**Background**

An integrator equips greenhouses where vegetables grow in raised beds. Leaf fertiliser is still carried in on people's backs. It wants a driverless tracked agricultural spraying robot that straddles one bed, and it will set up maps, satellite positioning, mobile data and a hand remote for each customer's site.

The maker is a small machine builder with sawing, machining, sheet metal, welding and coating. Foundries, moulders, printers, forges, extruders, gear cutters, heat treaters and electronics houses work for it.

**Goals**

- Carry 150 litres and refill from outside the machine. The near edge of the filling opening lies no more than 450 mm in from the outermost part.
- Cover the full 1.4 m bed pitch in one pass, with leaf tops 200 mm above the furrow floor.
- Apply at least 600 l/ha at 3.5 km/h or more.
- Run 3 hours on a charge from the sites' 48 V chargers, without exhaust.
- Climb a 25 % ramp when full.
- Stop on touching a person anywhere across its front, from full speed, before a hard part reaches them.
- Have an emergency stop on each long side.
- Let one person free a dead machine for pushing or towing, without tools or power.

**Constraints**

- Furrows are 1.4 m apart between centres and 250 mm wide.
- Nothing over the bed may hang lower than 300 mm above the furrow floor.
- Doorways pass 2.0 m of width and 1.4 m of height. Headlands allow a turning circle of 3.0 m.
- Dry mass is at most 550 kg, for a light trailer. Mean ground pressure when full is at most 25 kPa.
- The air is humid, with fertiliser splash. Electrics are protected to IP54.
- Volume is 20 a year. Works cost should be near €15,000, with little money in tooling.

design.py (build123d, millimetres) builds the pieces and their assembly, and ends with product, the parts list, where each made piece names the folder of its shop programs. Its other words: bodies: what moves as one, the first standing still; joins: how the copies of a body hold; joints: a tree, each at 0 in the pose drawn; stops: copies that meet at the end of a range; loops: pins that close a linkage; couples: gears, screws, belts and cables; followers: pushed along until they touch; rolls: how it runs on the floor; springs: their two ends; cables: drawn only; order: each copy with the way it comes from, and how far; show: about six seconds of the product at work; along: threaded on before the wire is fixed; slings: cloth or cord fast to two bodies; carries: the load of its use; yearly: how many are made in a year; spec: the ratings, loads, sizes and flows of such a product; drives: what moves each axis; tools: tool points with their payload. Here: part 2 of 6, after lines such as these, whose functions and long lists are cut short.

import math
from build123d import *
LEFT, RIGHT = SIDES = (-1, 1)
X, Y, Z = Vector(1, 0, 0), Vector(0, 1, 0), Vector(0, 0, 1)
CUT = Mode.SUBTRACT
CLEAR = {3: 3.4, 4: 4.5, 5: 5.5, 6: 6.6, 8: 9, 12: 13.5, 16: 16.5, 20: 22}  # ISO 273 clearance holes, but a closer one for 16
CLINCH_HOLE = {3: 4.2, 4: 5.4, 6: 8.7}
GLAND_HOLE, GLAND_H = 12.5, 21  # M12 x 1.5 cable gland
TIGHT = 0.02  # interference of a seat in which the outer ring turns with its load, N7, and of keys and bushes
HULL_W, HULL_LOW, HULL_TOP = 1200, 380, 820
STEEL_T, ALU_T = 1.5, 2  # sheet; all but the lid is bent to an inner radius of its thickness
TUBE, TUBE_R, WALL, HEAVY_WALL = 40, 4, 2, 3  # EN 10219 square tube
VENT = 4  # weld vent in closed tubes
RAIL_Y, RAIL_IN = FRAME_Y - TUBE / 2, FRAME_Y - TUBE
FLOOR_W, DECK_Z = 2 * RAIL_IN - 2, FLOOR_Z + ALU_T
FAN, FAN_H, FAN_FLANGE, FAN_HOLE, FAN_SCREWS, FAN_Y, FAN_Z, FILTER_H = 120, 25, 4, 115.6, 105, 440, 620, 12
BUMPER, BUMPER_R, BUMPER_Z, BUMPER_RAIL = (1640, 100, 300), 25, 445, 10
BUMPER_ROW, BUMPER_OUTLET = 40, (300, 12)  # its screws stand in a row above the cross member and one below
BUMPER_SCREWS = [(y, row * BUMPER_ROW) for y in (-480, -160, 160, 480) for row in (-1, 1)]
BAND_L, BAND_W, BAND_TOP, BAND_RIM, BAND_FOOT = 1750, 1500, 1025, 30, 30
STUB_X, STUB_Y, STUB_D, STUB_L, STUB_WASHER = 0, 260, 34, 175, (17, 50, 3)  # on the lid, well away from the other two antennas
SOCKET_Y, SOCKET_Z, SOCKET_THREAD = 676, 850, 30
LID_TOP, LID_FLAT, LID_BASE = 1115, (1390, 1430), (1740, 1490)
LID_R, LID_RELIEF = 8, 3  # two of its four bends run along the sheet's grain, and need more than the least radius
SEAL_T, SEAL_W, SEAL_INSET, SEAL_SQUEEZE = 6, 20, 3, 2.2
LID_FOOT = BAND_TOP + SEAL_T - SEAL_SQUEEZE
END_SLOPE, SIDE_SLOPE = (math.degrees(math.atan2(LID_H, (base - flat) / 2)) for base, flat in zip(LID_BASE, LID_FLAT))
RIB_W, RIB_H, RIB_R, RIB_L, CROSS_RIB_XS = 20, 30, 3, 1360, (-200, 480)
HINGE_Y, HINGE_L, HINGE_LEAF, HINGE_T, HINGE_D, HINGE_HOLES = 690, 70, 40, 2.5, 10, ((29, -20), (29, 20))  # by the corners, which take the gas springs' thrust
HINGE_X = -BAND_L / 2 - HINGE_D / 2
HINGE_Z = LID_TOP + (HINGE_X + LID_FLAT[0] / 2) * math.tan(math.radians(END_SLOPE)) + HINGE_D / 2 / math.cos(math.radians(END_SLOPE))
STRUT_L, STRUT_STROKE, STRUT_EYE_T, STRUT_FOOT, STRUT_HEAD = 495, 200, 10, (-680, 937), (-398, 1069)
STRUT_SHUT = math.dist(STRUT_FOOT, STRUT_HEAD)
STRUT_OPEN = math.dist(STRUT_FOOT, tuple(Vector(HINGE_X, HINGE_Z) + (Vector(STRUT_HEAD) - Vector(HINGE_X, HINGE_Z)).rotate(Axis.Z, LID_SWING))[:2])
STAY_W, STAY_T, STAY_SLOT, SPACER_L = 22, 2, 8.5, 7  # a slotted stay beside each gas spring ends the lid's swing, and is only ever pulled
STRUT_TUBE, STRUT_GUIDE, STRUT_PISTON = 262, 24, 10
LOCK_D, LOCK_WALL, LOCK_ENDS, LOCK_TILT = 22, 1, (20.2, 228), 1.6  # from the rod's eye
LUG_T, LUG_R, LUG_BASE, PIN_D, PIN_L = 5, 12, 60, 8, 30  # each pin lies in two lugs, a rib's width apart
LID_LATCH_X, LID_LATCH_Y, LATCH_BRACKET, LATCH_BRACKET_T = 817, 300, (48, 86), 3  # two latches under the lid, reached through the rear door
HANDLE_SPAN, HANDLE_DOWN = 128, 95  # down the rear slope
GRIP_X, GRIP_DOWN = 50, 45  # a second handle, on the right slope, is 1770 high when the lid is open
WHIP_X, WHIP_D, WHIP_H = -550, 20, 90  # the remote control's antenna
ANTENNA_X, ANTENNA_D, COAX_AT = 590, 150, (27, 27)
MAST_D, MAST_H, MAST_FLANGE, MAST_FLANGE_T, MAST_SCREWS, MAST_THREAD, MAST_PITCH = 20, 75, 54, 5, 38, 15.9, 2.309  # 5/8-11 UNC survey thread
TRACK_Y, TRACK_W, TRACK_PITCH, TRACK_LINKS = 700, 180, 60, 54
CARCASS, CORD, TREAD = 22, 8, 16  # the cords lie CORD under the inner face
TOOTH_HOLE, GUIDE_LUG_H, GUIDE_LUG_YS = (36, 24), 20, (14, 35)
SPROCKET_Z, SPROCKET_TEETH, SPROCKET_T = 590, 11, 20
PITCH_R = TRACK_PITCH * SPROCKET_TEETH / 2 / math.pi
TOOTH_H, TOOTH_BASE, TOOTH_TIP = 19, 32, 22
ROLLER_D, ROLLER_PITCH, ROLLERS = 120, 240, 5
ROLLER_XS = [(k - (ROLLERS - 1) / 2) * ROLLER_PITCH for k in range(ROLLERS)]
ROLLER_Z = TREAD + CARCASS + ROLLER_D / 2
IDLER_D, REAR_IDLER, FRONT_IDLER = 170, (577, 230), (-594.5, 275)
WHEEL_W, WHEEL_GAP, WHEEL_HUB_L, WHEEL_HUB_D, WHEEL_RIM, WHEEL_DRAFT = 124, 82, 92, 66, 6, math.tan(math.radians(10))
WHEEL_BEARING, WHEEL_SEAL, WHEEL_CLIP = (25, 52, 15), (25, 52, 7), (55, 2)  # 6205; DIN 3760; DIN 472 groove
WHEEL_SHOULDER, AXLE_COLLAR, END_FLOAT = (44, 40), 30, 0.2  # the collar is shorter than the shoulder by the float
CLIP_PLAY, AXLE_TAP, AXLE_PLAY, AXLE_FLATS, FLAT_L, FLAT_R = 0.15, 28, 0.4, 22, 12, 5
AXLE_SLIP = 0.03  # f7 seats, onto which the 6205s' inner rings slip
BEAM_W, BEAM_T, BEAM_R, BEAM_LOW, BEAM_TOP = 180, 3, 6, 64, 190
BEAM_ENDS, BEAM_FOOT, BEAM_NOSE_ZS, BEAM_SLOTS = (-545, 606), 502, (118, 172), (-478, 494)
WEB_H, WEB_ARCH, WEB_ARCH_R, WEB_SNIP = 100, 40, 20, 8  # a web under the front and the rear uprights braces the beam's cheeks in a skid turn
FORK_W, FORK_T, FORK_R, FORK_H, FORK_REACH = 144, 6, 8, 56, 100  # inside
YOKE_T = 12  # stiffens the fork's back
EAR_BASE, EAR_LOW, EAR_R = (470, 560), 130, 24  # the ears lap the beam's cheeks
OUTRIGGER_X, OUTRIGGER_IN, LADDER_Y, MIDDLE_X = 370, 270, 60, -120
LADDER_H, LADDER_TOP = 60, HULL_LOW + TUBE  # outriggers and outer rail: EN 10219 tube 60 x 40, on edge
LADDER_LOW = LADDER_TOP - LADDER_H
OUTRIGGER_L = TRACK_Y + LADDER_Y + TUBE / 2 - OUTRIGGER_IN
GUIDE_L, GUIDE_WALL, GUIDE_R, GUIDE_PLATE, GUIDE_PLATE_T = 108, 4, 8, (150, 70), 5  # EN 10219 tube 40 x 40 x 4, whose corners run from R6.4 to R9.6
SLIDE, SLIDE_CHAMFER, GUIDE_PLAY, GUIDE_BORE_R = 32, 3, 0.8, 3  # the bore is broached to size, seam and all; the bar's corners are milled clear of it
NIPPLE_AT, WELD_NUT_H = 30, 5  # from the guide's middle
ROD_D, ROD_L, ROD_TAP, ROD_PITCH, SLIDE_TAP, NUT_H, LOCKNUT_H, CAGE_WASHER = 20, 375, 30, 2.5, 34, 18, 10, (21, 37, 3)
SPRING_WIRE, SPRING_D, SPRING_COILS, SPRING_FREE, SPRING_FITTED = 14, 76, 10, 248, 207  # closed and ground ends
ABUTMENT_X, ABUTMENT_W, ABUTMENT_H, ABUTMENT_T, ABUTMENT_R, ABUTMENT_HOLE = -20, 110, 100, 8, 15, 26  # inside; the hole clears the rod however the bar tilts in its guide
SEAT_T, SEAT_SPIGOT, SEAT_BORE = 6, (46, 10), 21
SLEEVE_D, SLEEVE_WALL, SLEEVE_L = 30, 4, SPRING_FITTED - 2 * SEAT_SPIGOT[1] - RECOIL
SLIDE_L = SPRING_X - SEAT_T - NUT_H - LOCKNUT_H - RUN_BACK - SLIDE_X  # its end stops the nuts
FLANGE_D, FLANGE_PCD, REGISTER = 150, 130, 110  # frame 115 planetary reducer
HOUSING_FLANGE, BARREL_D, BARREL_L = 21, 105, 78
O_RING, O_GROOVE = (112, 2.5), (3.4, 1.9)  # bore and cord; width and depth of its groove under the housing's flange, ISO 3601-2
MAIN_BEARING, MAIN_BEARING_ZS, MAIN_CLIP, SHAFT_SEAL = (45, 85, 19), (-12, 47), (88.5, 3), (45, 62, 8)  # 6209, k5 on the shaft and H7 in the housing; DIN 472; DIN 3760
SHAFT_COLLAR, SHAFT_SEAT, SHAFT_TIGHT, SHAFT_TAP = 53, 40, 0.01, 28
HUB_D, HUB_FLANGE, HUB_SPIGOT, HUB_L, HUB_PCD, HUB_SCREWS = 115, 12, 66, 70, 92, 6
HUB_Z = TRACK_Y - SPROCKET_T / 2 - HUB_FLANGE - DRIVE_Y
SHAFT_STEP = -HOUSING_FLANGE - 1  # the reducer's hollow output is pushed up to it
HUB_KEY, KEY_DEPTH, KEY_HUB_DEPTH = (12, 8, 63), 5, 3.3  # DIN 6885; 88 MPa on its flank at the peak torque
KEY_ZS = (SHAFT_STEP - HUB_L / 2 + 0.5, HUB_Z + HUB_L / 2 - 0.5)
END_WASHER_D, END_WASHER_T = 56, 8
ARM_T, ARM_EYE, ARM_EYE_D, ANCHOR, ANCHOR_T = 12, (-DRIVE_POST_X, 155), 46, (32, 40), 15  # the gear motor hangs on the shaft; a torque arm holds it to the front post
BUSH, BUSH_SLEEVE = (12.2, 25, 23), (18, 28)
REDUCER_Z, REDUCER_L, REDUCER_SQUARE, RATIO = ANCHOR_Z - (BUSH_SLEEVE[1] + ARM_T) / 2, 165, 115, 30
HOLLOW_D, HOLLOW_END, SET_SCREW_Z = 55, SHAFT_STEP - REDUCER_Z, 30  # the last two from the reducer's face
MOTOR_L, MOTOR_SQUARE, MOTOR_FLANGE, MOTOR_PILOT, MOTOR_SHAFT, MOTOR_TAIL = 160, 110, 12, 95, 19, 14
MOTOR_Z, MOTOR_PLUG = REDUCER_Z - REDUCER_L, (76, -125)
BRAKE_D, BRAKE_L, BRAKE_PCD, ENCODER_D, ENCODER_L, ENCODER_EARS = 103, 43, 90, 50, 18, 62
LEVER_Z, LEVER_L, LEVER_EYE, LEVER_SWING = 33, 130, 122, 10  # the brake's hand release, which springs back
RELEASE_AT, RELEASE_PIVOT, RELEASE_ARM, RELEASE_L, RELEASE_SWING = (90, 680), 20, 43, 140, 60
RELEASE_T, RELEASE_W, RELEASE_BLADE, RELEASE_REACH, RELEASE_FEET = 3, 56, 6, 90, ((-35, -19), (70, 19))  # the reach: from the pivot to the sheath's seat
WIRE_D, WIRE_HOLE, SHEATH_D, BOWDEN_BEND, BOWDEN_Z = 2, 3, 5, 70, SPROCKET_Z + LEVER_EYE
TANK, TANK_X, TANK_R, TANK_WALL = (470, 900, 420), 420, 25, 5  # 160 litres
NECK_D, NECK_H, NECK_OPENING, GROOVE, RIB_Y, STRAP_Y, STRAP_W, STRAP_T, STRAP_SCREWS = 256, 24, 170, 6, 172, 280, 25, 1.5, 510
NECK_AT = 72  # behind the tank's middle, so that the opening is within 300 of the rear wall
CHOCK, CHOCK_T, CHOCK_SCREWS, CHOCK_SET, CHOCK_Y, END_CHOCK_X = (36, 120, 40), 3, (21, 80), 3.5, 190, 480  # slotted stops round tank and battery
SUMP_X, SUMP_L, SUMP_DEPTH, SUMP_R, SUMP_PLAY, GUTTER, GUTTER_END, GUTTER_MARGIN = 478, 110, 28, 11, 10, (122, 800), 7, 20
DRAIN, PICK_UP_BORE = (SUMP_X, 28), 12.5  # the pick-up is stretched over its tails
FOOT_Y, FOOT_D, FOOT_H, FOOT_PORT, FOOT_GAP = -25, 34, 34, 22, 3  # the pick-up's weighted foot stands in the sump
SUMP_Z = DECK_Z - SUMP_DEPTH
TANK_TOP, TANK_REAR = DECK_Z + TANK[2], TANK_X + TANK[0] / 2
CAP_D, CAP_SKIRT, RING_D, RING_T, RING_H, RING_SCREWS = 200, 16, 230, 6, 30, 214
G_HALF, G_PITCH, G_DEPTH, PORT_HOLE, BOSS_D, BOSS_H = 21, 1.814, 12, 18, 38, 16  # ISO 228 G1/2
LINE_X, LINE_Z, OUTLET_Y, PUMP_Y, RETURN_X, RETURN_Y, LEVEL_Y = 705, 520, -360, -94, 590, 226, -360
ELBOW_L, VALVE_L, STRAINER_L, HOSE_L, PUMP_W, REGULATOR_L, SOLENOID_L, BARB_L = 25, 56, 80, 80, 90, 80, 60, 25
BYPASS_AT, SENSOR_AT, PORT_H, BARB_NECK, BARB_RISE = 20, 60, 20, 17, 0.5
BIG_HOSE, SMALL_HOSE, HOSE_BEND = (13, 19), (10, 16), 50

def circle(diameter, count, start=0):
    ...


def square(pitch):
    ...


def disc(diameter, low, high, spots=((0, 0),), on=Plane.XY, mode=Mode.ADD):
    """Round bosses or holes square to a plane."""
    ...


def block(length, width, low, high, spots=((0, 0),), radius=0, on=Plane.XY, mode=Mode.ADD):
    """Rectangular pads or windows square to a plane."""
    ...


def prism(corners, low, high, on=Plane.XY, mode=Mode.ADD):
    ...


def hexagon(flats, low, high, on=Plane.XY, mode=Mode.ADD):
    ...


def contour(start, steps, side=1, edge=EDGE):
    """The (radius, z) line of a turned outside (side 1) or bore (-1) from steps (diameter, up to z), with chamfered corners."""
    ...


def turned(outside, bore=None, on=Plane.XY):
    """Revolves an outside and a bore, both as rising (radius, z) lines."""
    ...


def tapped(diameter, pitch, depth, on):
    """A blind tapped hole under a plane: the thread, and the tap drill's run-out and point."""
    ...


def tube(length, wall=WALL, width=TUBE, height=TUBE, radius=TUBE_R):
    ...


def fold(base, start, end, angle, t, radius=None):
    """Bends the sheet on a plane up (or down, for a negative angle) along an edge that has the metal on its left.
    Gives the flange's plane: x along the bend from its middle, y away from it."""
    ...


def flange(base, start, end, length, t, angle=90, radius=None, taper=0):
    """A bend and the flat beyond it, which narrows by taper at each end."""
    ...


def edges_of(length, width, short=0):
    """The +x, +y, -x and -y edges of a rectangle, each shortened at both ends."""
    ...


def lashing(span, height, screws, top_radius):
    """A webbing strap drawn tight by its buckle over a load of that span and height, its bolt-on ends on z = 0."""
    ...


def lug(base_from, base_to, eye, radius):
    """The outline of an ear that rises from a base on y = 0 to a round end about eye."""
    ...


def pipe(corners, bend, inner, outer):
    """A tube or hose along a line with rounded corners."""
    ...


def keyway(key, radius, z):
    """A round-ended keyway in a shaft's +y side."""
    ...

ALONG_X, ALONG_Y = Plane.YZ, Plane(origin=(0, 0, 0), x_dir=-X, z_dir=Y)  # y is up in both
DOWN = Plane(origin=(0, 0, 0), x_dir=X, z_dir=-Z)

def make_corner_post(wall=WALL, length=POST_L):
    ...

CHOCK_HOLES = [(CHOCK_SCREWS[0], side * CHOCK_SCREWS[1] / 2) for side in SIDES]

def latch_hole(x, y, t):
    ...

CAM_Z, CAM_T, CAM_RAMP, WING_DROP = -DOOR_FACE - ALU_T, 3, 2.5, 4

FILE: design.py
def slope_plane(end):
    """The outside of the lid's front (-1) or rear (1) slope: the origin is on the ridge, y runs down the slope, z points outward."""
    normal = Vector(end * math.sin(math.radians(END_SLOPE)), 0, math.cos(math.radians(END_SLOPE)))
    return Plane((end * LID_FLAT[0] / 2, 0, 0), x_dir=Y * -end, z_dir=normal)


HINGE_DOWN = (-HINGE_X - LID_FLAT[0] / 2) * math.cos(math.radians(END_SLOPE)) + (LID_TOP - HINGE_Z) * math.sin(math.radians(END_SLOPE))
LID_HINGE_SPOTS = [(side * HINGE_Y + v, HINGE_DOWN - u) for side in SIDES for u, v in HINGE_HOLES]
SIDE_PLANE = Plane((GRIP_X, LID_FLAT[1] / 2, 0), x_dir=X, z_dir=Z.rotate(Axis.X, -SIDE_SLOPE))  # the right slope's outside, y down it
HANDLES = ((slope_plane(1), HANDLE_DOWN), (SIDE_PLANE, GRIP_DOWN))
MAST_SPOTS = [(ANTENNA_X + x, y) for x, y in circle(MAST_SCREWS, 4)]
GLAND_SPOT = (ANTENNA_X + COAX_AT[0], COAX_AT[1])


def make_lid():
    slopes = [math.radians(a) for a in (END_SLOPE, SIDE_SLOPE)]
    setbacks = [(LID_R + ALU_T) * math.tan(a / 2) for a in slopes]
    flat = [size - 2 * back for size, back in zip(LID_FLAT, setbacks)]
    with BuildPart() as lid:  # its top lies on z = 0
        block(*flat, 0, ALU_T, on=DOWN)
        for k, (start, end) in enumerate(edges_of(*flat, short=1.5)):
            own, other = slopes[k % 2], slopes[1 - k % 2]
            face, half = fold(DOWN, start, end, math.degrees(own), ALU_T, LID_R), math.dist(start, end) / 2
            length = (LID_TOP - LID_FOOT - ALU_T * math.cos(own)) / math.sin(own) - setbacks[k % 2]
            hip = LID_FLAT[1 - k % 2] / 2 + (LID_TOP - LID_FOOT) / math.tan(other) - ALU_T / math.sin(other) - 0.3  # the inner faces meet, for a corner weld
            shoulder = hip - (length - LID_RELIEF) * math.sin(own) / math.tan(other)
            prism([(-half, 0), (half, 0), (shoulder, LID_RELIEF), (hip, length), (-hip, length), (-shoulder, LID_RELIEF)], 0, ALU_T, face)
        disc(CLINCH_HOLE[6], -ALU_T, 0, LID_HINGE_SPOTS, slope_plane(-1), CUT)
        for slope, down in HANDLES:
            disc(CLEAR[6], -ALU_T, 0, [(side * HANDLE_SPAN / 2, down) for side in SIDES], slope, CUT)
        disc(CLINCH_HOLE[4], -ALU_T, 0, MAST_SPOTS, mode=CUT)
        disc(GLAND_HOLE, -ALU_T, 0, [GLAND_SPOT, (WHIP_X, 0)], mode=CUT)
        disc(CLEAR[16], -ALU_T, 0, [(STUB_X, STUB_Y)], mode=CUT)
    return lid.part


def make_lid_rib():
    with BuildPart() as rib:
        tube(RIB_L, WALL, RIB_W, RIB_H, RIB_R)
    return rib.part


CROSS_RIB_L = 2 * RAIL_Y - RIB_W


def make_lid_cross_rib():
    with BuildPart() as rib:
        tube(CROSS_RIB_L, WALL, RIB_W, RIB_H, RIB_R)
        disc(VENT, -RIB_H / 2, 0, mode=CUT)
    return rib.part


LID_LATCH_Z = BAND_TOP - ALU_T + CAM_Z - CAM_T  # the cams turn under the band's rim


def make_latch_bracket():
    slope, t = math.radians(END_SLOPE), LATCH_BRACKET_T
    height = LID_TOP - (LID_LATCH_X - LID_FLAT[0] / 2) * math.tan(slope) - ALU_T / math.cos(slope) - LID_LATCH_Z - 2 * t
    with BuildPart() as bracket:  # a stirrup whose legs are cut to the lid's rear slope; the latch's axis is z
        block(*LATCH_BRACKET, 0, t)
        for start, end in edges_of(*LATCH_BRACKET)[1::2]:
            leg, half = fold(Plane.XY, start, end, 90, t), LATCH_BRACKET[0] / 2
            fall = half * math.tan(slope) * leg.x_dir.X
            prism([(-half, 0), (half, 0), (half, height - fall), (-half, height + fall)], 0, t, leg)
        latch_hole(0, 0, t)
    return bracket.part


def make_lid_seal():
    length, width = BAND_L - 2 * SEAL_INSET, BAND_W - 2 * SEAL_INSET
    with BuildPart() as seal:
        block(length, width, 0, SEAL_T, radius=2)
        block(length - 2 * SEAL_W, width - 2 * SEAL_W, 0, SEAL_T, mode=CUT)
    return seal.part


def hinge_leaf(way, knuckles):
    """A butt hinge's leaf along +x, its seat half a knuckle off the pin toward -y (way 1) or +y."""
    seat = Plane((0, -way * HINGE_D / 2, 0), x_dir=X, z_dir=Y * way)
    block(HINGE_LEAF - 6, HINGE_L, 0, HINGE_T, [(HINGE_LEAF / 2 + 3, 0)], radius=2, on=seat)
    for low, high in knuckles:
        disc(HINGE_D, low, high)
        block(9, high - low, 0, HINGE_T, [(4.5, (low + high) / 2)], on=seat)
    disc(CLEAR[6], 0, HINGE_T, HINGE_HOLES, seat, CUT)


def make_lid_hinge_base():
    with BuildPart() as leaf:
        hinge_leaf(1, [(-HINGE_L / 2, -15), (15, HINGE_L / 2)])
        disc(5, -15, 15)
    return leaf.part


def make_lid_hinge_flap():
    with BuildPart() as leaf:
        hinge_leaf(-1, [(-14.8, 14.8)])
        disc(5.15, -15, 15, mode=CUT)
    return leaf.part


STRUT_LUG_H, LID_LUG_H = STRUT_FOOT[1] - HULL_TOP, LID_TOP - ALU_T - 6 - STRUT_HEAD[1]


def make_strut_lug():
    with BuildPart() as ear:
        extrude(lug(LUG_R - LUG_BASE, LUG_R, (0, STRUT_LUG_H), LUG_R), amount=LUG_T, dir=Z)
        disc(STAY_SLOT, 0, LUG_T, [(0, STRUT_LUG_H)], mode=CUT)
    return ear.part


def make_lid_lug():
    with BuildPart() as ear:
        extrude(lug(-LUG_R, LUG_BASE - LUG_R, (0, LID_LUG_H), LUG_R), amount=LUG_T, dir=Z)
        disc(STAY_SLOT, 0, LUG_T, [(0, LID_LUG_H)], mode=CUT)
    return ear.part


def strut_eye():
    disc(16, -STRUT_EYE_T / 2, STRUT_EYE_T / 2)
    block(20, 12, -STRUT_EYE_T / 2, STRUT_EYE_T / 2, [(10, 0)])
    disc(PIN_D + 0.1, -STRUT_EYE_T / 2, STRUT_EYE_T / 2, mode=CUT)


def make_gas_spring_tube():
    with BuildPart() as cylinder:
        turned(contour(20, [(18, STRUT_TUBE)], edge=2), on=ALONG_X)
        disc(15.2, 24, STRUT_TUBE - STRUT_GUIDE, on=ALONG_X, mode=CUT)
        disc(8.2, 24, STRUT_TUBE, on=ALONG_X, mode=CUT)
        strut_eye()
    return cylinder.part


def make_gas_spring_rod():
    piston = STRUT_L - STRUT_TUBE + STRUT_GUIDE
    with BuildPart() as rod:
        disc(8, 20, piston, on=ALONG_X)
        disc(15, piston, piston + STRUT_PISTON, on=ALONG_X)
        strut_eye()
    return rod.part


def make_locking_tube():
    (start, end), r = LOCK_ENDS, LOCK_D / 2
    with BuildPart() as sleeve:  # it rocks on the rod, by the eye; its spring is not drawn
        turned([(5, start), (5, start + 5), (r, start + 11), (r, end)], [(4.05, start), (4.25, start + 6), (r - LOCK_WALL, start + 11.5), (r - LOCK_WALL, end)], ALONG_X)
    return sleeve.part


def make_lid_stay():
    near, far = STRUT_SHUT - 5, STRUT_OPEN - (STAY_SLOT - PIN_D) / 2
    with BuildPart() as stay:  # its pivot is the origin
        with BuildSketch():
            with Locations((STRUT_OPEN / 2, 0)):
                SlotCenterToCenter(STRUT_OPEN, STAY_W)
            with Locations(((near + far) / 2, 0)):
                SlotCenterToCenter(far - near, STAY_SLOT, mode=CUT)
            Circle(STAY_SLOT / 2, mode=CUT)
        extrude(amount=STAY_T / 2, both=True)
    return stay.part


def make_strut_pin():
    with BuildPart() as screw:
        turned(contour(-11, [(6, 0), (PIN_D - 0.03, PIN_L), (13, PIN_L + 5.5)], edge=0.2))
        hexagon(4, PIN_L + 2, PIN_L + 5.5, mode=CUT)
    return screw.part


def make_lid_handle():
    with BuildPart() as handle:
        pipe([(-HANDLE_SPAN / 2, 0, 12), (-HANDLE_SPAN / 2, 0, 30), (HANDLE_SPAN / 2, 0, 30), (HANDLE_SPAN / 2, 0, 12)], 12, 4, 10)
        disc(26, 0, 16, circle(HANDLE_SPAN, 2))
        disc(6, 0, 12, circle(HANDLE_SPAN, 2), mode=CUT)
    return handle.part


MAST = contour(0, [(MAST_FLANGE, MAST_FLANGE_T), (MAST_D, MAST_H), (MAST_THREAD, MAST_H + 16)], edge=1)
MAST_RELIEF = (13, 4)


def make_antenna_post():
    with BuildPart() as post:
        turned(MAST)
        disc(MAST_D, MAST_H, MAST_H + MAST_RELIEF[1], mode=CUT)
        disc(MAST_RELIEF[0], MAST_H, MAST_H + MAST_RELIEF[1])
        disc(CLEAR[4], 0, MAST_FLANGE_T, circle(MAST_SCREWS, 4), mode=CUT)
    return post.part


TNC_THREAD, TNC_PITCH, TNC_ZS, PLUG_L = 11.1, 0.907, (6, 12), 36  # 7/16-28 UNEF


def make_antenna_base():
    with BuildPart() as base:
        turned([(24, 0), (27, 3), (27, 13), (ANTENNA_D / 2 - 6, 20), (ANTENNA_D / 2, 24), (ANTENNA_D / 2, 29)])
        disc(MAST_THREAD, 0, 20, mode=CUT)
        disc(TNC_THREAD, TNC_ZS[0], 18, [COAX_AT])
    return base.part


def make_antenna_plug():
    with BuildPart() as plug:  # with its boot; the socket's end lies on z = 0
        turned([(4, -PLUG_L), (6, 8 - PLUG_L), (6, -8), (7, -8), (7, TNC_ZS[1] - TNC_ZS[0])])
        disc(TNC_THREAD, 0, TNC_ZS[1] - TNC_ZS[0], mode=CUT)
    return plug.part


def make_remote_antenna():
    with BuildPart() as whip:
        turned([(5.4, -12), (6, -11.4), (6, 0), (WHIP_D / 2 + 3, 0), (WHIP_D / 2 + 3, 6), (WHIP_D / 2, 12), (WHIP_D / 2 - 2, WHIP_H - 4), (4, WHIP_H)])
    return whip.part


def make_antenna_radome():
    with BuildPart() as dome:
        with BuildSketch(Plane.XZ):
            with BuildLine():
                Polyline((0, 26), (0, 0), (ANTENNA_D / 2 - 2, 0))
                TangentArc((0, 26), (ANTENNA_D / 2 - 2, 0), tangent=(1, 0))
            make_face()
        revolve(axis=Axis.Z)
    return dome.part


def make_data_antenna():
    with BuildPart() as stub:
        disc(STUB_D, 0, STUB_L)
        fillet(stub.edges().group_by(Axis.Z)[-1], 10)
        disc(16, -14, 0)
    return stub.part


def make_charging_socket():
    with BuildPart() as socket:
        block(52, 42, 0, 4, radius=6)
        turned(contour(4, [(38, 16)], edge=2))
        disc(SOCKET_THREAD, -26, 0)
    return socket.part


def make_fan():
    with BuildPart() as fan:  # it blows toward -z
        disc(FAN - 0.4, 0, FAN_H)
        for low in (0, FAN_H - FAN_FLANGE):
            block(FAN, FAN, low, low + FAN_FLANGE, radius=6)
        disc(FAN_HOLE, 0, FAN_H, mode=CUT)
        disc(44, 0, FAN_H - 2)
        with Locations((0, 0, 1.5)):
            with PolarLocations(FAN_HOLE / 4 + 2, 4, 45):
                Box(FAN_HOLE / 2, 5, 3)
        for k in range(7):
            with Locations(Rot(0, 0, 360 * k / 7) * Pos(36, 0, 13) * Rot(32, 0, 0)):
                Box(34, 26, 1.5)
        disc(4.3, 0, FAN_H, square(FAN_SCREWS), mode=CUT)
    return fan.part


def make_fan_filter():
    with BuildPart() as grille:  # y is up
        block(FAN, FAN, 0, FILTER_H, radius=6)
        for k in range(-3, 5):  # louvres that shed water outward
            prism([(11 * k + 4, 0), (11 * k - 4, 0), (11 * k - 4 - FILTER_H, FILTER_H), (11 * k + 4 - FILTER_H, FILTER_H)], -45, 45, ALONG_X, CUT)
        disc(CLEAR[4], 0, FILTER_H, square(FAN_SCREWS), mode=CUT)
    return grille.part


def make_bumper():
    length, height, reach = BUMPER
    with BuildPart() as edge:  # skinned foam on an aluminium rail, whose back lies on z = 0
        block(length, height, BUMPER_RAIL, reach)
        fillet([e for e in edge.edges() if e.center().Z > 2 * BUMPER_RAIL], BUMPER_R)
        block(length, height, 0, BUMPER_RAIL)
        disc(BUMPER_OUTLET[1], -10, 0, [(-BUMPER_OUTLET[0], BUMPER_ROW)])  # its lead's sealed outlet
        disc(5, 0, 9, BUMPER_SCREWS, mode=CUT)
    return edge.part


def make_panel_unit(thread, head, height, depth):
    """A sealed ranger or buzzer, whose head lies on the panel at z = 0."""
    with BuildPart() as unit:
        turned(contour(-depth, [(thread - 2, -20), (thread, 0), (head, height)], edge=1))
        disc(thread - 6, height - 1, height, mode=CUT)
    return unit.part


# ---------------------------------------------------------------- track units

TRACK_WHEELS = [(0, SPROCKET_Z, PITCH_R), (*FRONT_IDLER, IDLER_D / 2 + CORD), (ROLLER_XS[0], ROLLER_Z, ROLLER_D / 2 + CORD),
                (ROLLER_XS[-1], ROLLER_Z, ROLLER_D / 2 + CORD), (*REAR_IDLER, IDLER_D / 2 + CORD)]


def track_runs():
    """For each wheel that the cords pass: its centre and radius, the angle at which they reach it, their wrap, and the straight run to the next."""
    pairs = list(zip(TRACK_WHEELS, TRACK_WHEELS[1:] + TRACK_WHEELS[:1]))
    leave = [math.atan2(b[1] - a[1], b[0] - a[0]) - math.acos((a[2] - b[2]) / math.dist(a[:2], b[:2])) for a, b in pairs]
    return [(*a, leave[k - 1], (leave[k] - leave[k - 1]) % math.tau, math.sqrt(math.dist(a[:2], b[:2]) ** 2 - (a[2] - b[2]) ** 2)) for k, (a, b) in enumerate(pairs)]


TRACK_RUNS = track_runs()
TRACK_LENGTH = sum(r * wrap + run for _, _, r, _, wrap, run in TRACK_RUNS)


def on_track(along, out):
    """The point (x, z) that lies so far along the cords from the sprocket's top, and so far outside them."""
    along = (along + PITCH_R * ((math.pi / 2 - TRACK_RUNS[0][3]) % math.tau)) % TRACK_LENGTH
    for x, z, r, start, wrap, run in TRACK_RUNS:
        if along <= r * wrap + run + 1e-6:
            turn, beyond = start + min(along / r, wrap), max(along - r * wrap, 0)
            return x + (r + out) * math.cos(turn) - beyond * math.sin(turn), z + (r + out) * math.sin(turn) + beyond * math.cos(turn)
        along -= r * wrap + run


def track_loop(out):
    corners = [[(x + (r + out) * math.cos(start + wrap * k / 2), z + (r + out) * math.sin(start + wrap * k / 2)) for k in range(3)] for x, z, r, start, wrap, _ in TRACK_RUNS]
    with BuildSketch() as loop:
        with BuildLine():
            for arc, following in zip(corners, corners[1:] + corners[:1]):
                ThreePointArc(*arc)
                Line(arc[-1], following[0])
        make_face()
    return loop.sketch


def track_lugs(phase, root, tip, bands):
    """One lug a link in each band across the track; root and tip are (length, height over the cords)."""
    stations = [(k + phase) * TRACK_LENGTH / TRACK_LINKS for k in range(TRACK_LINKS)]
    outlines = [[on_track(s + way * length / 2, out) for way, (length, out) in ((-1, root), (1, root), (1, tip), (-1, tip))] for s in stations]
    return [Solid.extrude(Face(Wire.make_polygon([(*p, low) for p in outline])), Z * (high - low)) for outline in outlines for low, high in bands]


def make_track():
    back, half = CARCASS - CORD, TRACK_W / 2
    with BuildPart() as track:  # drawn as it lies on its wheels, its width along z
        extrude(track_loop(back), amount=half, both=True)
        extrude(track_loop(-CORD), amount=half, both=True, mode=CUT)
        add(track_lugs(0, (TOOTH_HOLE[0], -CORD - 4), (TOOTH_HOLE[0] - 4, back + 4), [(-TOOTH_HOLE[1] / 2, TOOTH_HOLE[1] / 2)]), mode=CUT)
        add(track_lugs(0.5, (22, back - 3), (15, back + TREAD), [(-38, 38)])
            + track_lugs(0, (30, back - 3), (20, back + TREAD), [(-half, -30), (30, half)])
            + track_lugs(0.5, (34, 3 - CORD), (16, -CORD - GUIDE_LUG_H), [GUIDE_LUG_YS, (-GUIDE_LUG_YS[1], -GUIDE_LUG_YS[0])]))
    return track.part


def wheel_outside(diameter, stock=0):
    """Two turned treads and the cast waist between them; stock: what the casting has on treads and rims."""
    r, hub, half, edge = diameter / 2 + stock, WHEEL_HUB_D / 2, WHEEL_W / 2 + stock, 0 if stock else 1
    root = WHEEL_GAP / 2 - (diameter / 2 - hub) * WHEEL_DRAFT
    side = [(hub, root), (r, root + (r - hub) * WHEEL_DRAFT), (r, half - edge), (r - edge, half)]
    return list(dict.fromkeys([(r, -z) for r, z in side[::-1]] + side))


def wheel_bore(diameter, stock=0):
    """Two seats for bearing and seal, with a shoulder between them, and two cored recesses; the casting's bore is plain."""
    recess, hub, half = diameter / 2 - WHEEL_RIM, WHEEL_HUB_L / 2, WHEEL_W / 2 + (stock and stock + (stock + WHEEL_RIM) * WHEEL_DRAFT)
    seat, (waist, span) = WHEEL_BEARING[1] - TIGHT, WHEEL_SHOULDER
    side = contour(-hub, [(waist - 2 * stock, hub)] if stock else [(seat, -span / 2), (waist, span / 2), (seat, hub)], -1, 0 if stock else 1)
    mouth = [(recess - (WHEEL_W / 2 - hub) * WHEEL_DRAFT, hub), (recess + (half - WHEEL_W / 2) * WHEEL_DRAFT, half)]
    return [(r, -z) for r, z in mouth[::-1]] + side + mouth


def wheel_body(diameter, stock=0):
    with BuildPart() as wheel:
        turned(wheel_outside(diameter, stock), wheel_bore(diameter, stock))
        rounds = wheel.edges().filter_by(GeomType.CIRCLE)
        fillet(rounds.filter_by(lambda e: abs(e.radius - WHEEL_HUB_D / 2) < 0.01), 6)
        fillet(rounds.filter_by(lambda e: abs(e.radius - wheel_bore(diameter)[1][0]) < 0.01), 4)
    return wheel.part


WHEEL_CLIP_Z = WHEEL_SHOULDER[1] / 2 + WHEEL_BEARING[2]


def make_road_roller(diameter=ROLLER_D):
    with BuildPart() as wheel:
        add(wheel_body(diameter))
        for end in (Plane.XY, DOWN):
            disc(WHEEL_CLIP[0], WHEEL_CLIP_Z, WHEEL_CLIP_Z + WHEEL_CLIP[1] + CLIP_PLAY, on=end, mode=CUT)
    return wheel.part


def make_idler():
    return make_road_roller(IDLER_D)


ROLLER_AXLE_L, FRONT_AXLE_L, REAR_AXLE_L = (gap - AXLE_PLAY for gap in (BEAM_W - 2 * BEAM_T, FORK_W, BEAM_W))
COLLAR_L = WHEEL_SHOULDER[1] - END_FLOAT


def axle_outside(length):
    seat, lead, reach = WHEEL_BEARING[0] - AXLE_SLIP, WHEEL_BEARING[0] - 0.5, WHEEL_HUB_L / 2 + 1  # bearings and seals slip over the ends
    return contour(-length / 2, [(lead, -reach), (seat, -COLLAR_L / 2), (AXLE_COLLAR, COLLAR_L / 2), (seat, reach), (lead, length / 2)])


def make_roller_axle(length=ROLLER_AXLE_L):
    with BuildPart() as axle:
        turned(axle_outside(length))
        for end in (Plane.XY, DOWN):
            tapped(12, 1.75, AXLE_TAP, end.offset(length / 2))
        block(AXLE_FLATS, 2 * FLAT_L, -AXLE_COLLAR, AXLE_COLLAR, [(side * AXLE_FLATS, length / 2) for side in SIDES], FLAT_R, ALONG_X, CUT)  # a spanner holds it against its bolts
    return axle.part


def make_front_axle():
    return make_roller_axle(FRONT_AXLE_L)


def make_rear_axle():
    return make_roller_axle(REAR_AXLE_L)


def make_track_beam():
    (front, rear), half, corner = BEAM_ENDS, BEAM_W / 2 - BEAM_T - BEAM_R, BEAM_TOP - BEAM_T - BEAM_R
    with BuildPart() as beam:  # an open channel whose top lies on z = 0
        block(rear - front, 2 * half, 0, BEAM_T, [((front + rear) / 2, 0)], on=DOWN)
        for start, end in (((front, -half), (rear, -half)), ((rear, half), (front, half))):
            cheek = fold(DOWN, start, end, 90, BEAM_T, BEAM_R)
            outline = [(front, corner), (front, BEAM_NOSE_ZS[0]), (-BEAM_FOOT, BEAM_LOW), (BEAM_FOOT, BEAM_LOW), (rear, BEAM_NOSE_ZS[1]), (rear, corner)]
            prism([((x - cheek.origin.X) * cheek.x_dir.X, corner - z) for x, z in outline], 0, BEAM_T, cheek)
        for end, slot in zip(BEAM_ENDS, BEAM_SLOTS):
            block(2 * abs(end - slot), WHEEL_W + 4, 0, BEAM_T, [(end, 0)], radius=6, on=DOWN, mode=CUT)
        disc(12.5, -BEAM_W / 2, BEAM_W / 2, [(x, ROLLER_Z - BEAM_TOP) for x in ROLLER_XS], ALONG_Y, CUT)
    return beam.part


def make_beam_web():
    with BuildPart() as web:  # its top edge lies on y = 0
        block(BEAM_W - 2 * BEAM_T - AXLE_PLAY, WEB_H, 0, BEAM_T, [(0, -WEB_H / 2)])
        chamfer(web.edges().filter_by(Axis.Z).group_by(Axis.Y)[-1], WEB_SNIP)  # clears the beam's bends
        block(WHEEL_GAP, 2 * WEB_ARCH, 0, BEAM_T, [(0, -WEB_H)], WEB_ARCH_R, mode=CUT)  # the guide lugs pass when a stone lifts the track
    return web.part


def make_idler_ear():
    eye = (0, REAR_IDLER[1] - EAR_LOW)
    with BuildPart() as ear:
        extrude(lug(*(x - REAR_IDLER[0] for x in EAR_BASE), eye, EAR_R), amount=FORK_T / 2, both=True)
        disc(12.5, -FORK_T / 2, FORK_T / 2, [eye], mode=CUT)
    return ear.part


def make_upright():
    return make_corner_post(WALL, LADDER_LOW - BEAM_TOP)


def mitre(x, way):
    """Cuts a tube's end at 45 degrees through its axis at x; the +y side is the long one."""
    prism([(x - way * TUBE, -TUBE), (x + way * TUBE, -TUBE), (x + way * TUBE, TUBE)], -TUBE, TUBE, mode=CUT)


def make_outrigger():
    with BuildPart() as arm:
        tube(OUTRIGGER_L, HEAVY_WALL, height=LADDER_H)
        mitre((OUTRIGGER_L - TUBE) / 2, 1)
    return arm.part


def make_outer_rail():
    with BuildPart() as rail:
        tube(2 * OUTRIGGER_X + TUBE, height=LADDER_H)
        for way in (-1, 1):
            mitre(way * OUTRIGGER_X, way)
    return rail.part


def make_inner_rail():
    return make_corner_post(WALL, 2 * OUTRIGGER_X - TUBE)


def make_guide_tube():
    with BuildPart() as guide:
        tube(GUIDE_L, GUIDE_WALL, radius=GUIDE_R)
        block(SLIDE + GUIDE_PLAY, SLIDE + GUIDE_PLAY, -GUIDE_L / 2, GUIDE_L / 2, radius=GUIDE_BORE_R, on=ALONG_X, mode=CUT)
        disc(CLEAR[6], 0, TUBE / 2, [(NIPPLE_AT, 0)], mode=CUT)  # grease way
    return guide.part


def make_guide_plate():
    with BuildPart() as plate:
        block(*GUIDE_PLATE, 0, GUIDE_PLATE_T, radius=4)
        block(TUBE + GUIDE_PLAY, TUBE + GUIDE_PLAY, 0, GUIDE_PLATE_T, [(0, GUIDE_PLAY / 2)], GUIDE_R - 2, mode=CUT)  # the tube lies on its lower edge
    return plate.part


ABUTMENT_BACK = Plane((0, 0, ABUTMENT_T), x_dir=X, z_dir=-Z)


def make_abutment():
    flat, reach = ABUTMENT_W - 2 * ABUTMENT_R, ABUTMENT_X - MIDDLE_X - TUBE / 2
    with BuildPart() as stirrup:  # the spring's seat bears on z = 0; the legs reach forward to the middle uprights
        block(flat, ABUTMENT_H, 0, ABUTMENT_T, on=ABUTMENT_BACK)
        for start, end in edges_of(flat, ABUTMENT_H)[::2]:
            flange(ABUTMENT_BACK, start, end, reach - ABUTMENT_R, ABUTMENT_T, radius=ABUTMENT_R)
        disc(ABUTMENT_HOLE, 0, ABUTMENT_T, mode=CUT)
    return stirrup.part


def make_idler_fork():
    back, reach = Plane((FORK_REACH + FORK_T, 0, 0), x_dir=Y, z_dir=-X), FORK_REACH - FORK_R
    with BuildPart() as fork:  # the axle runs along y through the origin
        block(FORK_W - 2 * FORK_R, FORK_H, 0, FORK_T, on=back)
        for start, end in edges_of(FORK_W - 2 * FORK_R, FORK_H)[::2]:
            arm = flange(back, start, end, reach, FORK_T, radius=FORK_R)
            disc(FORK_H, 0, FORK_T, [(0, reach)], arm)
            disc(12.5, 0, FORK_T, [(0, reach)], arm, CUT)
    return fork.part


def make_fork_yoke():
    with BuildPart() as yoke:
        block(FORK_W - 2 * FORK_R, FORK_H - 6, 0, YOKE_T, radius=4)
    return yoke.part


def make_slide_bar():
    with BuildPart() as bar:
        block(SLIDE, SLIDE, 0, SLIDE_L, on=ALONG_X)
        chamfer(bar.edges().filter_by(Axis.X), SLIDE_CHAMFER)
        tapped(ROD_D, ROD_PITCH, SLIDE_TAP, ALONG_X.offset(SLIDE_L))
    return bar.part

def make_tension_spring():
    with BuildPart() as spring:
        disc(SPRING_D, 0, SPRING_FITTED)
        disc(SPRING_D - 2 * SPRING_WIRE, 0, SPRING_FITTED, mode=CUT)
    return spring.part


def make_stop_sleeve():
    with BuildPart() as sleeve:
        disc(SLEEVE_D, 0, SLEEVE_L)
        disc(SLEEVE_D - 2 * SLEEVE_WALL, 0, SLEEVE_L, mode=CUT)
    return sleeve.part


SEAT = contour(0, [(SPRING_D, SEAT_T), (SEAT_SPIGOT[0], SEAT_T + SEAT_SPIGOT[1])])
SEAT_HOLE = contour(0, [(SEAT_BORE, SEAT_T + SEAT_SPIGOT[1])], -1)


def make_spring_seat():
    with BuildPart() as seat:
        turned(SEAT, SEAT_HOLE)
    return seat.part


# ---------------------------------------------------------------- final drive

def make_sprocket():
    root = PITCH_R - CORD
    foot = math.sqrt(root ** 2 - (TOOTH_BASE / 2) ** 2)
    with BuildPart() as sprocket:
        with BuildSketch() as outline:
            Circle(root)
            with PolarLocations(0, SPROCKET_TEETH):
                Polygon((-TOOTH_BASE / 2, foot), (TOOTH_BASE / 2, foot), (TOOTH_TIP / 2, root + TOOTH_H), (-TOOTH_TIP / 2, root + TOOTH_H), align=None)
            fillet(outline.vertices(), 5)
        extrude(amount=SPROCKET_T)
        disc(HUB_SPIGOT + 0.6, 0, SPROCKET_T, mode=CUT)
        disc(CLEAR[8], 0, SPROCKET_T, circle(HUB_PCD, HUB_SCREWS), mode=CUT)
    return sprocket.part


def hub_keyway(key, bore, low, high):
    block(key[0], bore / 2 + KEY_HUB_DEPTH, low, high, [(0, (bore / 2 + KEY_HUB_DEPTH) / 2)], mode=CUT)


HUB = contour(0, [(HUB_D, HUB_FLANGE), (HUB_SPIGOT, HUB_L)], edge=1)
HUB_BORE = contour(0, [(SHAFT_SEAT, HUB_L)], -1)


def make_sprocket_hub():
    with BuildPart() as hub:
        turned(HUB, HUB_BORE)
        hub_keyway(HUB_KEY, SHAFT_SEAT, 0, HUB_L)
        disc(8, 0, HUB_FLANGE, circle(HUB_PCD, HUB_SCREWS), mode=CUT)
    return hub.part


def make_end_washer():
    with BuildPart() as washer:
        disc(END_WASHER_D, 0, END_WASHER_T)
        disc(CLEAR[12], 0, END_WASHER_T, mode=CUT)
    return washer.part


SLIP = 0.03  # play of the keyed seats, taken off the shaft
SHAFT_TIP = HUB_Z + HUB_L - 1
SHAFT = contour(SHAFT_STEP - HUB_L + 1, [(SHAFT_SEAT - SLIP, SHAFT_STEP), (MAIN_BEARING[0] + SHAFT_TIGHT, MAIN_BEARING_ZS[0] + MAIN_BEARING[2]),
                                         (SHAFT_COLLAR, MAIN_BEARING_ZS[1]), (MAIN_BEARING[0] + SHAFT_TIGHT, HUB_Z), (SHAFT_SEAT - SLIP, SHAFT_TIP)])


def make_drive_shaft():
    with BuildPart() as shaft:
        turned(SHAFT)
        for z in KEY_ZS:
            keyway(HUB_KEY, SHAFT_SEAT / 2, z)
        tapped(12, 1.75, SHAFT_TAP, Plane.XY.offset(SHAFT_TIP))
    return shaft.part


SHOULDER_Z = MAIN_BEARING_ZS[1] + MAIN_BEARING[2]
HOUSING = contour(-HOUSING_FLANGE, [(FLANGE_D, 0), (BARREL_D, BARREL_L)])
HOUSING_BORE = contour(-HOUSING_FLANGE, [(MAIN_BEARING[1], SHOULDER_Z), (76, SHOULDER_Z + 2), (SHAFT_SEAL[1], BARREL_L)], -1)
MAIN_CLIP_Z = MAIN_BEARING_ZS[0] - MAIN_CLIP[1]


def make_bearing_housing():
    with BuildPart() as housing:
        turned(HOUSING, HOUSING_BORE)
        disc(MAIN_CLIP[0], MAIN_CLIP_Z - CLIP_PLAY, MAIN_BEARING_ZS[0], mode=CUT)
        disc(CLEAR[8], -HOUSING_FLANGE, 0, circle(FLANGE_PCD, 4, 45), mode=CUT)
    return housing.part


def make_housing_o_ring():
    with BuildPart() as ring:  # drawn at its free size
        Torus(sum(O_RING) / 2, O_RING[1] / 2)
    return ring.part


def make_torque_arm():
    reach, lean = math.hypot(*ARM_EYE), math.degrees(math.atan2(-ARM_EYE[0], ARM_EYE[1]))
    with BuildPart() as arm:
        extrude(Rot(0, 0, lean) * lug(-REGISTER / 2, REGISTER / 2, (0, reach), ARM_EYE_D / 2), amount=ARM_T, dir=Z)
        disc(FLANGE_D + 4, 0, ARM_T)
        disc(REGISTER + 0.6, 0, ARM_T, mode=CUT)
        disc(CLEAR[8], 0, ARM_T, circle(FLANGE_PCD, 4, 45), mode=CUT)
        disc(BUSH[1], 0, ARM_T, [ARM_EYE], mode=CUT)
    return arm.part


def make_arm_bush():
    (bore, outside, length), (sleeve, span) = BUSH, BUSH_SLEEVE
    with BuildPart() as bush:  # rubber bonded between two steel sleeves
        turned(contour(-span / 2, [(sleeve, -length / 2), (outside + 2 * TIGHT, length / 2), (sleeve, span / 2)]), contour(-span / 2, [(bore, span / 2)], -1))
    return bush.part


def make_arm_anchor():
    with BuildPart() as anchor:
        block(*ANCHOR, 0, ANCHOR_T, radius=4)
        disc(12, 0, ANCHOR_T, mode=CUT)
    return anchor.part


def make_reducer_housing():
    with BuildPart() as housing:
        block(REDUCER_SQUARE, REDUCER_SQUARE, -22, 0, radius=10)
        disc(REDUCER_SQUARE - 3, -130, -22)
        block(REDUCER_SQUARE, REDUCER_SQUARE, -REDUCER_L, -130, radius=10)
        disc(REGISTER - 0.05, 0, 12)
        for diameter, low, high in ((HOLLOW_D + 0.1, -25, 12), (92, -118, -25), (40.1, -130, -118), (70, -REDUCER_L, -130), (MOTOR_PILOT, -REDUCER_L, 6 - REDUCER_L)):
            disc(diameter, low, high, mode=CUT)
        for low in (-18, -REDUCER_L):
            disc(8, low, low + 18, circle(FLANGE_PCD, 4, 45), mode=CUT)
    return housing.part


def make_reducer_output():
    floor = HOLLOW_END - HUB_L - 1
    with BuildPart() as carrier:
        turned(contour(-78, [(90, -25.1), (HOLLOW_D, HOLLOW_END)]), [(0, -78), (0, floor), *contour(floor, [(SHAFT_SEAT, HOLLOW_END)], -1)[1:]])
        hub_keyway(HUB_KEY, SHAFT_SEAT, floor + 1, HOLLOW_END)
        disc(8, 0, HOLLOW_D, [(0, SET_SCREW_Z)], ALONG_X, CUT)
    return carrier.part


def make_reducer_input():
    with BuildPart() as sun:
        turned(contour(-152, [(40, -117.9), (60, -104), (20, -78.5)]))
        disc(MOTOR_SHAFT, -152, -112, mode=CUT)
        block(6, 6, -152, -112, [(0, MOTOR_SHAFT / 2)], mode=CUT)
    return sun.part


def make_motor_stator():
    with BuildPart() as stator:
        block(MOTOR_SQUARE, MOTOR_SQUARE, -MOTOR_FLANGE, 0, radius=8)
        disc(MOTOR_PILOT - 0.05, 0, 5)
        disc(MOTOR_SQUARE - 2, -MOTOR_L, -MOTOR_FLANGE)
        with Locations((0, 0, -62)):
            with PolarLocations(MOTOR_SQUARE / 2 - 1, 20):
                Box(8, 6, 80, mode=CUT)  # cooling grooves
        disc(26, 50, MOTOR_PLUG[0], on=Plane((0, 0, MOTOR_PLUG[1]), x_dir=X, z_dir=Y))
        for diameter, low, high in ((20.1, -20, 5), (61, 20 - MOTOR_L, -20), (15.1, -MOTOR_L, 20 - MOTOR_L)):
            disc(diameter, low, high, mode=CUT)
        disc(CLEAR[8], -MOTOR_FLANGE, 0, circle(FLANGE_PCD, 4, 45), mode=CUT)
        disc(5, -MOTOR_L, 15 - MOTOR_L, circle(BRAKE_PCD, 3, 30), mode=CUT)
    return stator.part


def make_motor_rotor():
    with BuildPart() as rotor:
        turned(contour(-MOTOR_L - BRAKE_L - 14, [(MOTOR_TAIL, -MOTOR_L), (15, 20.1 - MOTOR_L), (60, -20.1), (20, 5), (MOTOR_SHAFT, 50)]))
        block(6, 5, 15, 47, [(0, MOTOR_SHAFT / 2)])
        block(5, 4, -MOTOR_L - 19, -MOTOR_L - 1, [(0, MOTOR_TAIL / 2)])
    return rotor.part


def make_brake_coil():
    with BuildPart() as coil:  # with its armature plate, drawn released
        turned(contour(7.3, [(BRAKE_D, BRAKE_L)], edge=1))
        disc(9, 0, 8, circle(BRAKE_PCD, 3, 30))
        disc(6, -BRAKE_D / 2 - 5, BRAKE_D / 2 + 5, [(0, LEVER_Z)], ALONG_X)  # the hand release's trunnions
        disc(31, 0, BRAKE_L, mode=CUT)
        disc(CLEAR[5], 0, BRAKE_L, circle(BRAKE_PCD, 3, 30), mode=CUT)
        disc(4, BRAKE_L - 10, BRAKE_L, circle(ENCODER_EARS, 2), mode=CUT)
    return coil.part


def make_brake_lever():
    half, pivot = BRAKE_D / 2 + 0.5, Plane((0, 0, LEVER_Z))
    with BuildPart() as lever:  # a stirrup round the coil, with a rod and an eye for the cable
        block(2 * half + 6, half + 16, -6, 6, [(0, half / 2)], on=pivot)
        block(2 * half, half + 13, -6, 6, [(0, half / 2 - 1.5)], on=pivot, mode=CUT)
        disc(6.1, -half - 3, half + 3, [(0, LEVER_Z)], ALONG_X, CUT)
        turned(contour(half + 7, [(8, LEVER_L - 25), (16, LEVER_L)], edge=1), on=Plane(pivot.origin, x_dir=X, z_dir=Y))
        disc(WIRE_HOLE, -8, 8, [(0, LEVER_EYE)], pivot, CUT)
    return lever.part


RELEASE_REST = Pos(0, 0, RELEASE_PIVOT) * Rot(0, RELEASE_SWING / 2, 0)
RELEASE_EYE = (RELEASE_REST * Pos(0, 0, RELEASE_ARM)).position
RELEASE_SWITCH, RELEASE_SWITCH_X = (30, 20, 40), 38


def make_release_bracket():
    gap, (front, _), seat = RELEASE_BLADE / 2 + 0.2, RELEASE_FEET[0], RELEASE_REACH - RELEASE_T
    with BuildPart() as bracket:  # its foot lies on z = 0; the pawl and the switch's plunger are not drawn
        block(RELEASE_REACH - front + 12, RELEASE_W, 0, RELEASE_T, [((RELEASE_REACH + front - 12) / 2, 0)], radius=4)
        for low in (-gap - RELEASE_T, gap):  # cheeks
            extrude(Plane.XZ.offset(low) * lug(-22, 22, (0, RELEASE_PIVOT), 13), amount=RELEASE_T, dir=-Y)
        disc(8, -gap, gap, [(0, RELEASE_PIVOT)], ALONG_Y)
        block(*RELEASE_SWITCH[:2], RELEASE_T, RELEASE_SWITCH[2], [(RELEASE_SWITCH_X, 0)], radius=2)
        extrude(ALONG_X.offset(seat) * lug(-14, 14, (0, RELEASE_EYE.Z), 9), amount=RELEASE_T, dir=X)
        disc(WIRE_HOLE, seat, RELEASE_REACH, [(0, RELEASE_EYE.Z)], ALONG_X, CUT)
        disc(CLEAR[6], 0, RELEASE_T, RELEASE_FEET, mode=CUT)
    return bracket.part


def make_release_lever():
    grip = RELEASE_L / 2
    with BuildPart() as lever:  # its pivot is the y axis
        block(18, RELEASE_BLADE, 0, grip)
        disc(26, -RELEASE_BLADE / 2, RELEASE_BLADE / 2, on=ALONG_Y)
        turned(contour(grip, [(22, RELEASE_L)], edge=1))
        disc(8.1, -RELEASE_BLADE, RELEASE_BLADE, on=ALONG_Y, mode=CUT)
        block(18, WIRE_HOLE, RELEASE_ARM - 8, RELEASE_ARM + 8, [(9, 0)], mode=CUT)  # the wire swings in this slot
    return lever.part


def make_brake_disc():
    with BuildPart() as rotor:
        disc(79, 0.15, 7.15)
        disc(30, 7.15, 20)
        disc(MOTOR_TAIL, 0, 20, mode=CUT)
        block(5, 5, 0, 20, [(0, MOTOR_TAIL / 2)], mode=CUT)
    return rotor.part


def make_encoder_head():
    with BuildPart() as head:
        block(ENCODER_EARS + 10, 12, 0, 2, radius=4)
        disc(ENCODER_D, 0, ENCODER_L)
        disc(ENCODER_D - 6, 0, ENCODER_L - 2, mode=CUT)
        disc(CLEAR[4], 0, 2, circle(ENCODER_EARS, 2), mode=CUT)
    return head.part


def make_encoder_disc():
    with BuildPart() as wheel:
        disc(22, 2, 11)
        disc(42, 11, 13)
        disc(MOTOR_TAIL, 2, 13, mode=CUT)
    return wheel.part


# ---------------------------------------------------------------- spray system

def gutter_form(inset):
    """The outside of gutter and sump, or the face that lies so far under it: walls at 45 degrees round a mouth on z = 0."""
    across, along = (size / 2 - inset * math.tan(math.pi / 8) for size in GUTTER)
    section = [(across - SUMP_DEPTH, -SUMP_DEPTH), (across + SUMP_R, SUMP_R)]
    fall = [(SUMP_L / 2, -SUMP_DEPTH), (along - GUTTER_END, -GUTTER_END), (along + SUMP_R, SUMP_R)]
    with BuildPart() as gutter:
        for half, view, mode in ((section, ALONG_Y, Mode.ADD), (fall, ALONG_X, Mode.INTERSECT)):
            prism(half + [(-u, z) for u, z in half[::-1]], -TANK[1], TANK[1], view, mode)
        fillet(gutter.edges().filter_by(lambda e: e.center().Z < SUMP_R / 2), SUMP_R - inset)
        split(bisect_by=Plane.XY, keep=Keep.BOTTOM)
    return gutter.part


def tank_form(inset):
    """The tank's outside, or the face that lies so far under it: a rounded box with a neck, a sump and four grooves, the outer two for the straps."""
    length, width, height = (size - 2 * inset for size in TANK)
    flank, floor = 2 * GROOVE, STRAP_W / 2 + 2 + inset * (math.sqrt(5) - 2)
    rows = [(-width / 2, 0), *[(middle + y, depth) for middle in (-STRAP_Y, -RIB_Y, RIB_Y, STRAP_Y) for y, depth in ((-floor - flank, 0), (-floor, GROOVE), (floor, GROOVE), (floor + flank, 0))], (width / 2, 0)]
    with BuildPart() as form:
        for y, depth in rows:
            with BuildSketch(Plane((0, y, TANK[2] / 2), x_dir=X, z_dir=Y)):
                RectangleRounded(length - 2 * depth, height - 2 * depth, TANK_R - inset - depth)
        loft(ruled=True)
        ends = form.edges().group_by(Axis.Y)
        fillet(ends[0] + ends[-1], TANK_R - 5 - inset)
        disc(NECK_D - 2 * inset, TANK[2] / 2, TANK[2] + NECK_H - inset, [(NECK_AT, 0)])
        rims = form.edges().filter_by(GeomType.CIRCLE).filter_by(lambda e: e.radius > NECK_D / 4).sort_by(Axis.Z)
        fillet(rims[0], 6 + inset)
        fillet(form.edges().group_by(Axis.Z)[-1], 11 - inset)
        mouth, margin = Pos(SUMP_X - TANK_X, 0, inset), GUTTER[0] / 2 + GUTTER_MARGIN - inset * (math.sqrt(5) - 2)
        prism([(-margin, 0), (margin, 0), (margin + flank, GROOVE), (-margin - flank, GROOVE)], -GUTTER[1] / 2, GUTTER[1] / 2, Plane(mouth * ALONG_Y.location))  # the grooves end short of the gutter, and dam nothing
        add(mouth * gutter_form(inset))
        underside = form.faces().filter_by(Plane.XY).filter_by(lambda f: f.inner_wires()).sort_by(Axis.Z)[0]
        fillet(underside.inner_wires()[0].edges(), 6 + inset)
    return form.part


TOP_PORTS = [(RETURN_X - TANK_X, RETURN_Y), (0, LEVEL_Y)]
OUTLET_PORT, DRAIN_PORT = (OUTLET_Y, LINE_Z - DECK_Z), (DRAIN[0] - TANK_X, DRAIN[1])


def make_tank():
    with BuildPart() as tank:
        add(tank_form(0))
        add(tank_form(TANK_WALL), mode=CUT)
        disc(NECK_OPENING, TANK[2], TANK[2] + NECK_H, [(NECK_AT, 0)], mode=CUT)
        disc(CLEAR[5], TANK[2], TANK[2] + NECK_H, circle(RING_SCREWS, 6), Plane((NECK_AT, 0, 0)), CUT)
        disc(PORT_HOLE, TANK[2] - 2 * TANK_WALL, TANK[2], TOP_PORTS, mode=CUT)
        disc(PORT_HOLE, TANK[0] / 2 - 2 * TANK_WALL, TANK[0] / 2, [OUTLET_PORT], ALONG_X, CUT)
        disc(PORT_HOLE, -SUMP_DEPTH, 0, [DRAIN_PORT], mode=CUT)
    return tank.part


def make_tank_strap():
    with BuildPart() as strap:
        lashing(TANK[0] - 2 * GROOVE, TANK[2] - GROOVE, STRAP_SCREWS, TANK_R - GROOVE)
    return strap.part


def make_chock():
    foot, length, height = CHOCK
    with BuildPart() as chock:  # its face lies on x = 0, its underside on z = 0
        block(foot - 2 * CHOCK_T, length, 0, CHOCK_T, [(foot / 2 + CHOCK_T, 0)])
        flange(Plane.XY, (2 * CHOCK_T, length / 2), (2 * CHOCK_T, -length / 2), height - 2 * CHOCK_T, CHOCK_T)
        with BuildSketch() as slots:
            with Locations(*CHOCK_HOLES):
                SlotCenterToCenter(2 * CHOCK_SET, CLEAR[6])
        extrude(slots.sketch, amount=CHOCK_T, mode=CUT)
    return chock.part


def make_fill_basket():
    with BuildPart() as basket:
        turned([(68, -150), (NECK_OPENING / 2 - 1, 0), (NECK_OPENING / 2 + 7, 0), (NECK_OPENING / 2 + 7, 2)], [(0, -150), (0, -148), (66, -148), (NECK_OPENING / 2 - 3, 2)])
        block(80, 5, -150, -148, [(0, 10 * k) for k in range(-4, 5)], mode=CUT)
    return basket.part


def make_tank_ring():
    with BuildPart() as ring:  # with its gasket
        turned(contour(0, [(RING_D, RING_T), (CAP_D, RING_H)], edge=1), contour(0, [(NECK_OPENING, RING_H)], -1))
        disc(CLEAR[5], 0, RING_T, circle(RING_SCREWS, 6), mode=CUT)
    return ring.part


def make_tank_cap():
    with BuildPart() as cap:
        disc(CAP_D + 12, -CAP_SKIRT, 6)
        chamfer(cap.edges().group_by(Axis.Z)[-1], 2)
        disc(CAP_D, -CAP_SKIRT, 2, mode=CUT)
        block(CAP_D - 30, 14, 6, 22, radius=5)
        disc(2, 2, 6, [(0, 40)], mode=CUT)  # breather
    return cap.part


def make_tank_boss():
    with BuildPart() as boss:
        turned(contour(0, [(BOSS_D, BOSS_H)]), contour(0, [(PORT_HOLE, 2), (G_HALF, BOSS_H)], -1, 0))
    return boss.part


def barb_line(bore, start):
    """A barbed tail for a hose of that bore; the clip sits on its neck."""
    return [(bore / 2, start), (bore / 2, start + BARB_NECK), (bore / 2 + BARB_RISE, start + BARB_NECK), (bore / 2 + BARB_RISE, start + BARB_NECK + 2), (bore / 2 - 0.8, start + BARB_L)]


def barb(bore, start, on):
    turned(barb_line(bore, start), on=on)


PICK_UP_X = TANK_REAR - TANK_WALL - 1


def make_pick_up():
    start, end = Vector(PICK_UP_X, OUTLET_Y, LINE_Z), Vector(SUMP_X, FOOT_Y - FOOT_D / 2, SUMP_Z + TANK_WALL + FOOT_PORT)
    with BuildPart() as hose:  # it runs down the gutter to its foot
        pipe([tuple(corner - start) for corner in (start, Vector(SUMP_X, OUTLET_Y, LINE_Z), end - Y * 2 * BARB_L, end)], HOSE_BEND, PICK_UP_BORE, BIG_HOSE[1])
    return hose.part


def make_pick_up_foot():
    port = Plane((0, 0, FOOT_PORT), z_dir=-Y)
    with BuildPart() as foot:  # it draws through the slots in its sole
        block(FOOT_D, FOOT_D, 0, FOOT_H, radius=7)
        barb(BIG_HOSE[0], FOOT_D / 2, port)
        for slot in ((FOOT_D, FOOT_D / 2), (FOOT_D / 2, FOOT_D)):
            block(*slot, 0, FOOT_GAP, mode=CUT)
        disc(BIG_HOSE[0], 0, FOOT_PORT + 6, mode=CUT)
        disc(BIG_HOSE[0] - 3, 0, FOOT_D / 2 + BARB_L, on=port, mode=CUT)
    return foot.part


def make_outlet_elbow():
    reach = LINE_X - TANK_REAR - BOSS_H
    with BuildPart() as elbow:  # the corner is the origin
        block(28, 28, -14, 14, radius=4)
        disc(26, -reach, 0, on=ALONG_X)
        disc(G_HALF, -reach - G_DEPTH, -reach, on=ALONG_X)
        disc(26, 0, ELBOW_L, on=ALONG_Y)
        disc(G_HALF, ELBOW_L, ELBOW_L + G_DEPTH, on=ALONG_Y)
        disc(BIG_HOSE[0] + 3, PICK_UP_X - LINE_X, -reach, on=ALONG_X)
        barb(BIG_HOSE[0], LINE_X - PICK_UP_X, Plane((0, 0, 0), z_dir=-X))
        disc(BIG_HOSE[0] - 3, PICK_UP_X - BARB_L - LINE_X, 8, on=ALONG_X, mode=CUT)
        disc(13, 0, ELBOW_L + G_DEPTH, on=ALONG_Y, mode=CUT)
    return elbow.part


BALL_AT = Plane((0, VALVE_L / 2, 0))


def make_ball_valve_body():
    with BuildPart() as body:
        hexagon(27, 0, VALVE_L, ALONG_Y)
        disc(32, -15, 22, on=BALL_AT)
        disc(24.1, -12, 12, on=BALL_AT, mode=CUT)
        disc(9.1, 0, 22, on=BALL_AT, mode=CUT)
        disc(13, 0, VALVE_L, on=ALONG_Y, mode=CUT)
        for start in (0, VALVE_L - G_DEPTH - 1):
            disc(G_HALF, start, start + G_DEPTH + 1, on=ALONG_Y, mode=CUT)
    return body.part


def make_ball_valve_plug():
    with BuildPart() as plug:
        disc(24, -11.9, 11.9, on=BALL_AT)
        disc(9, 0, 30, on=BALL_AT)
        block(16, 80, 30, 34, [(0, -32)], radius=6, on=BALL_AT)
        disc(13, 0, VALVE_L, on=ALONG_Y, mode=CUT)
    return plug.part
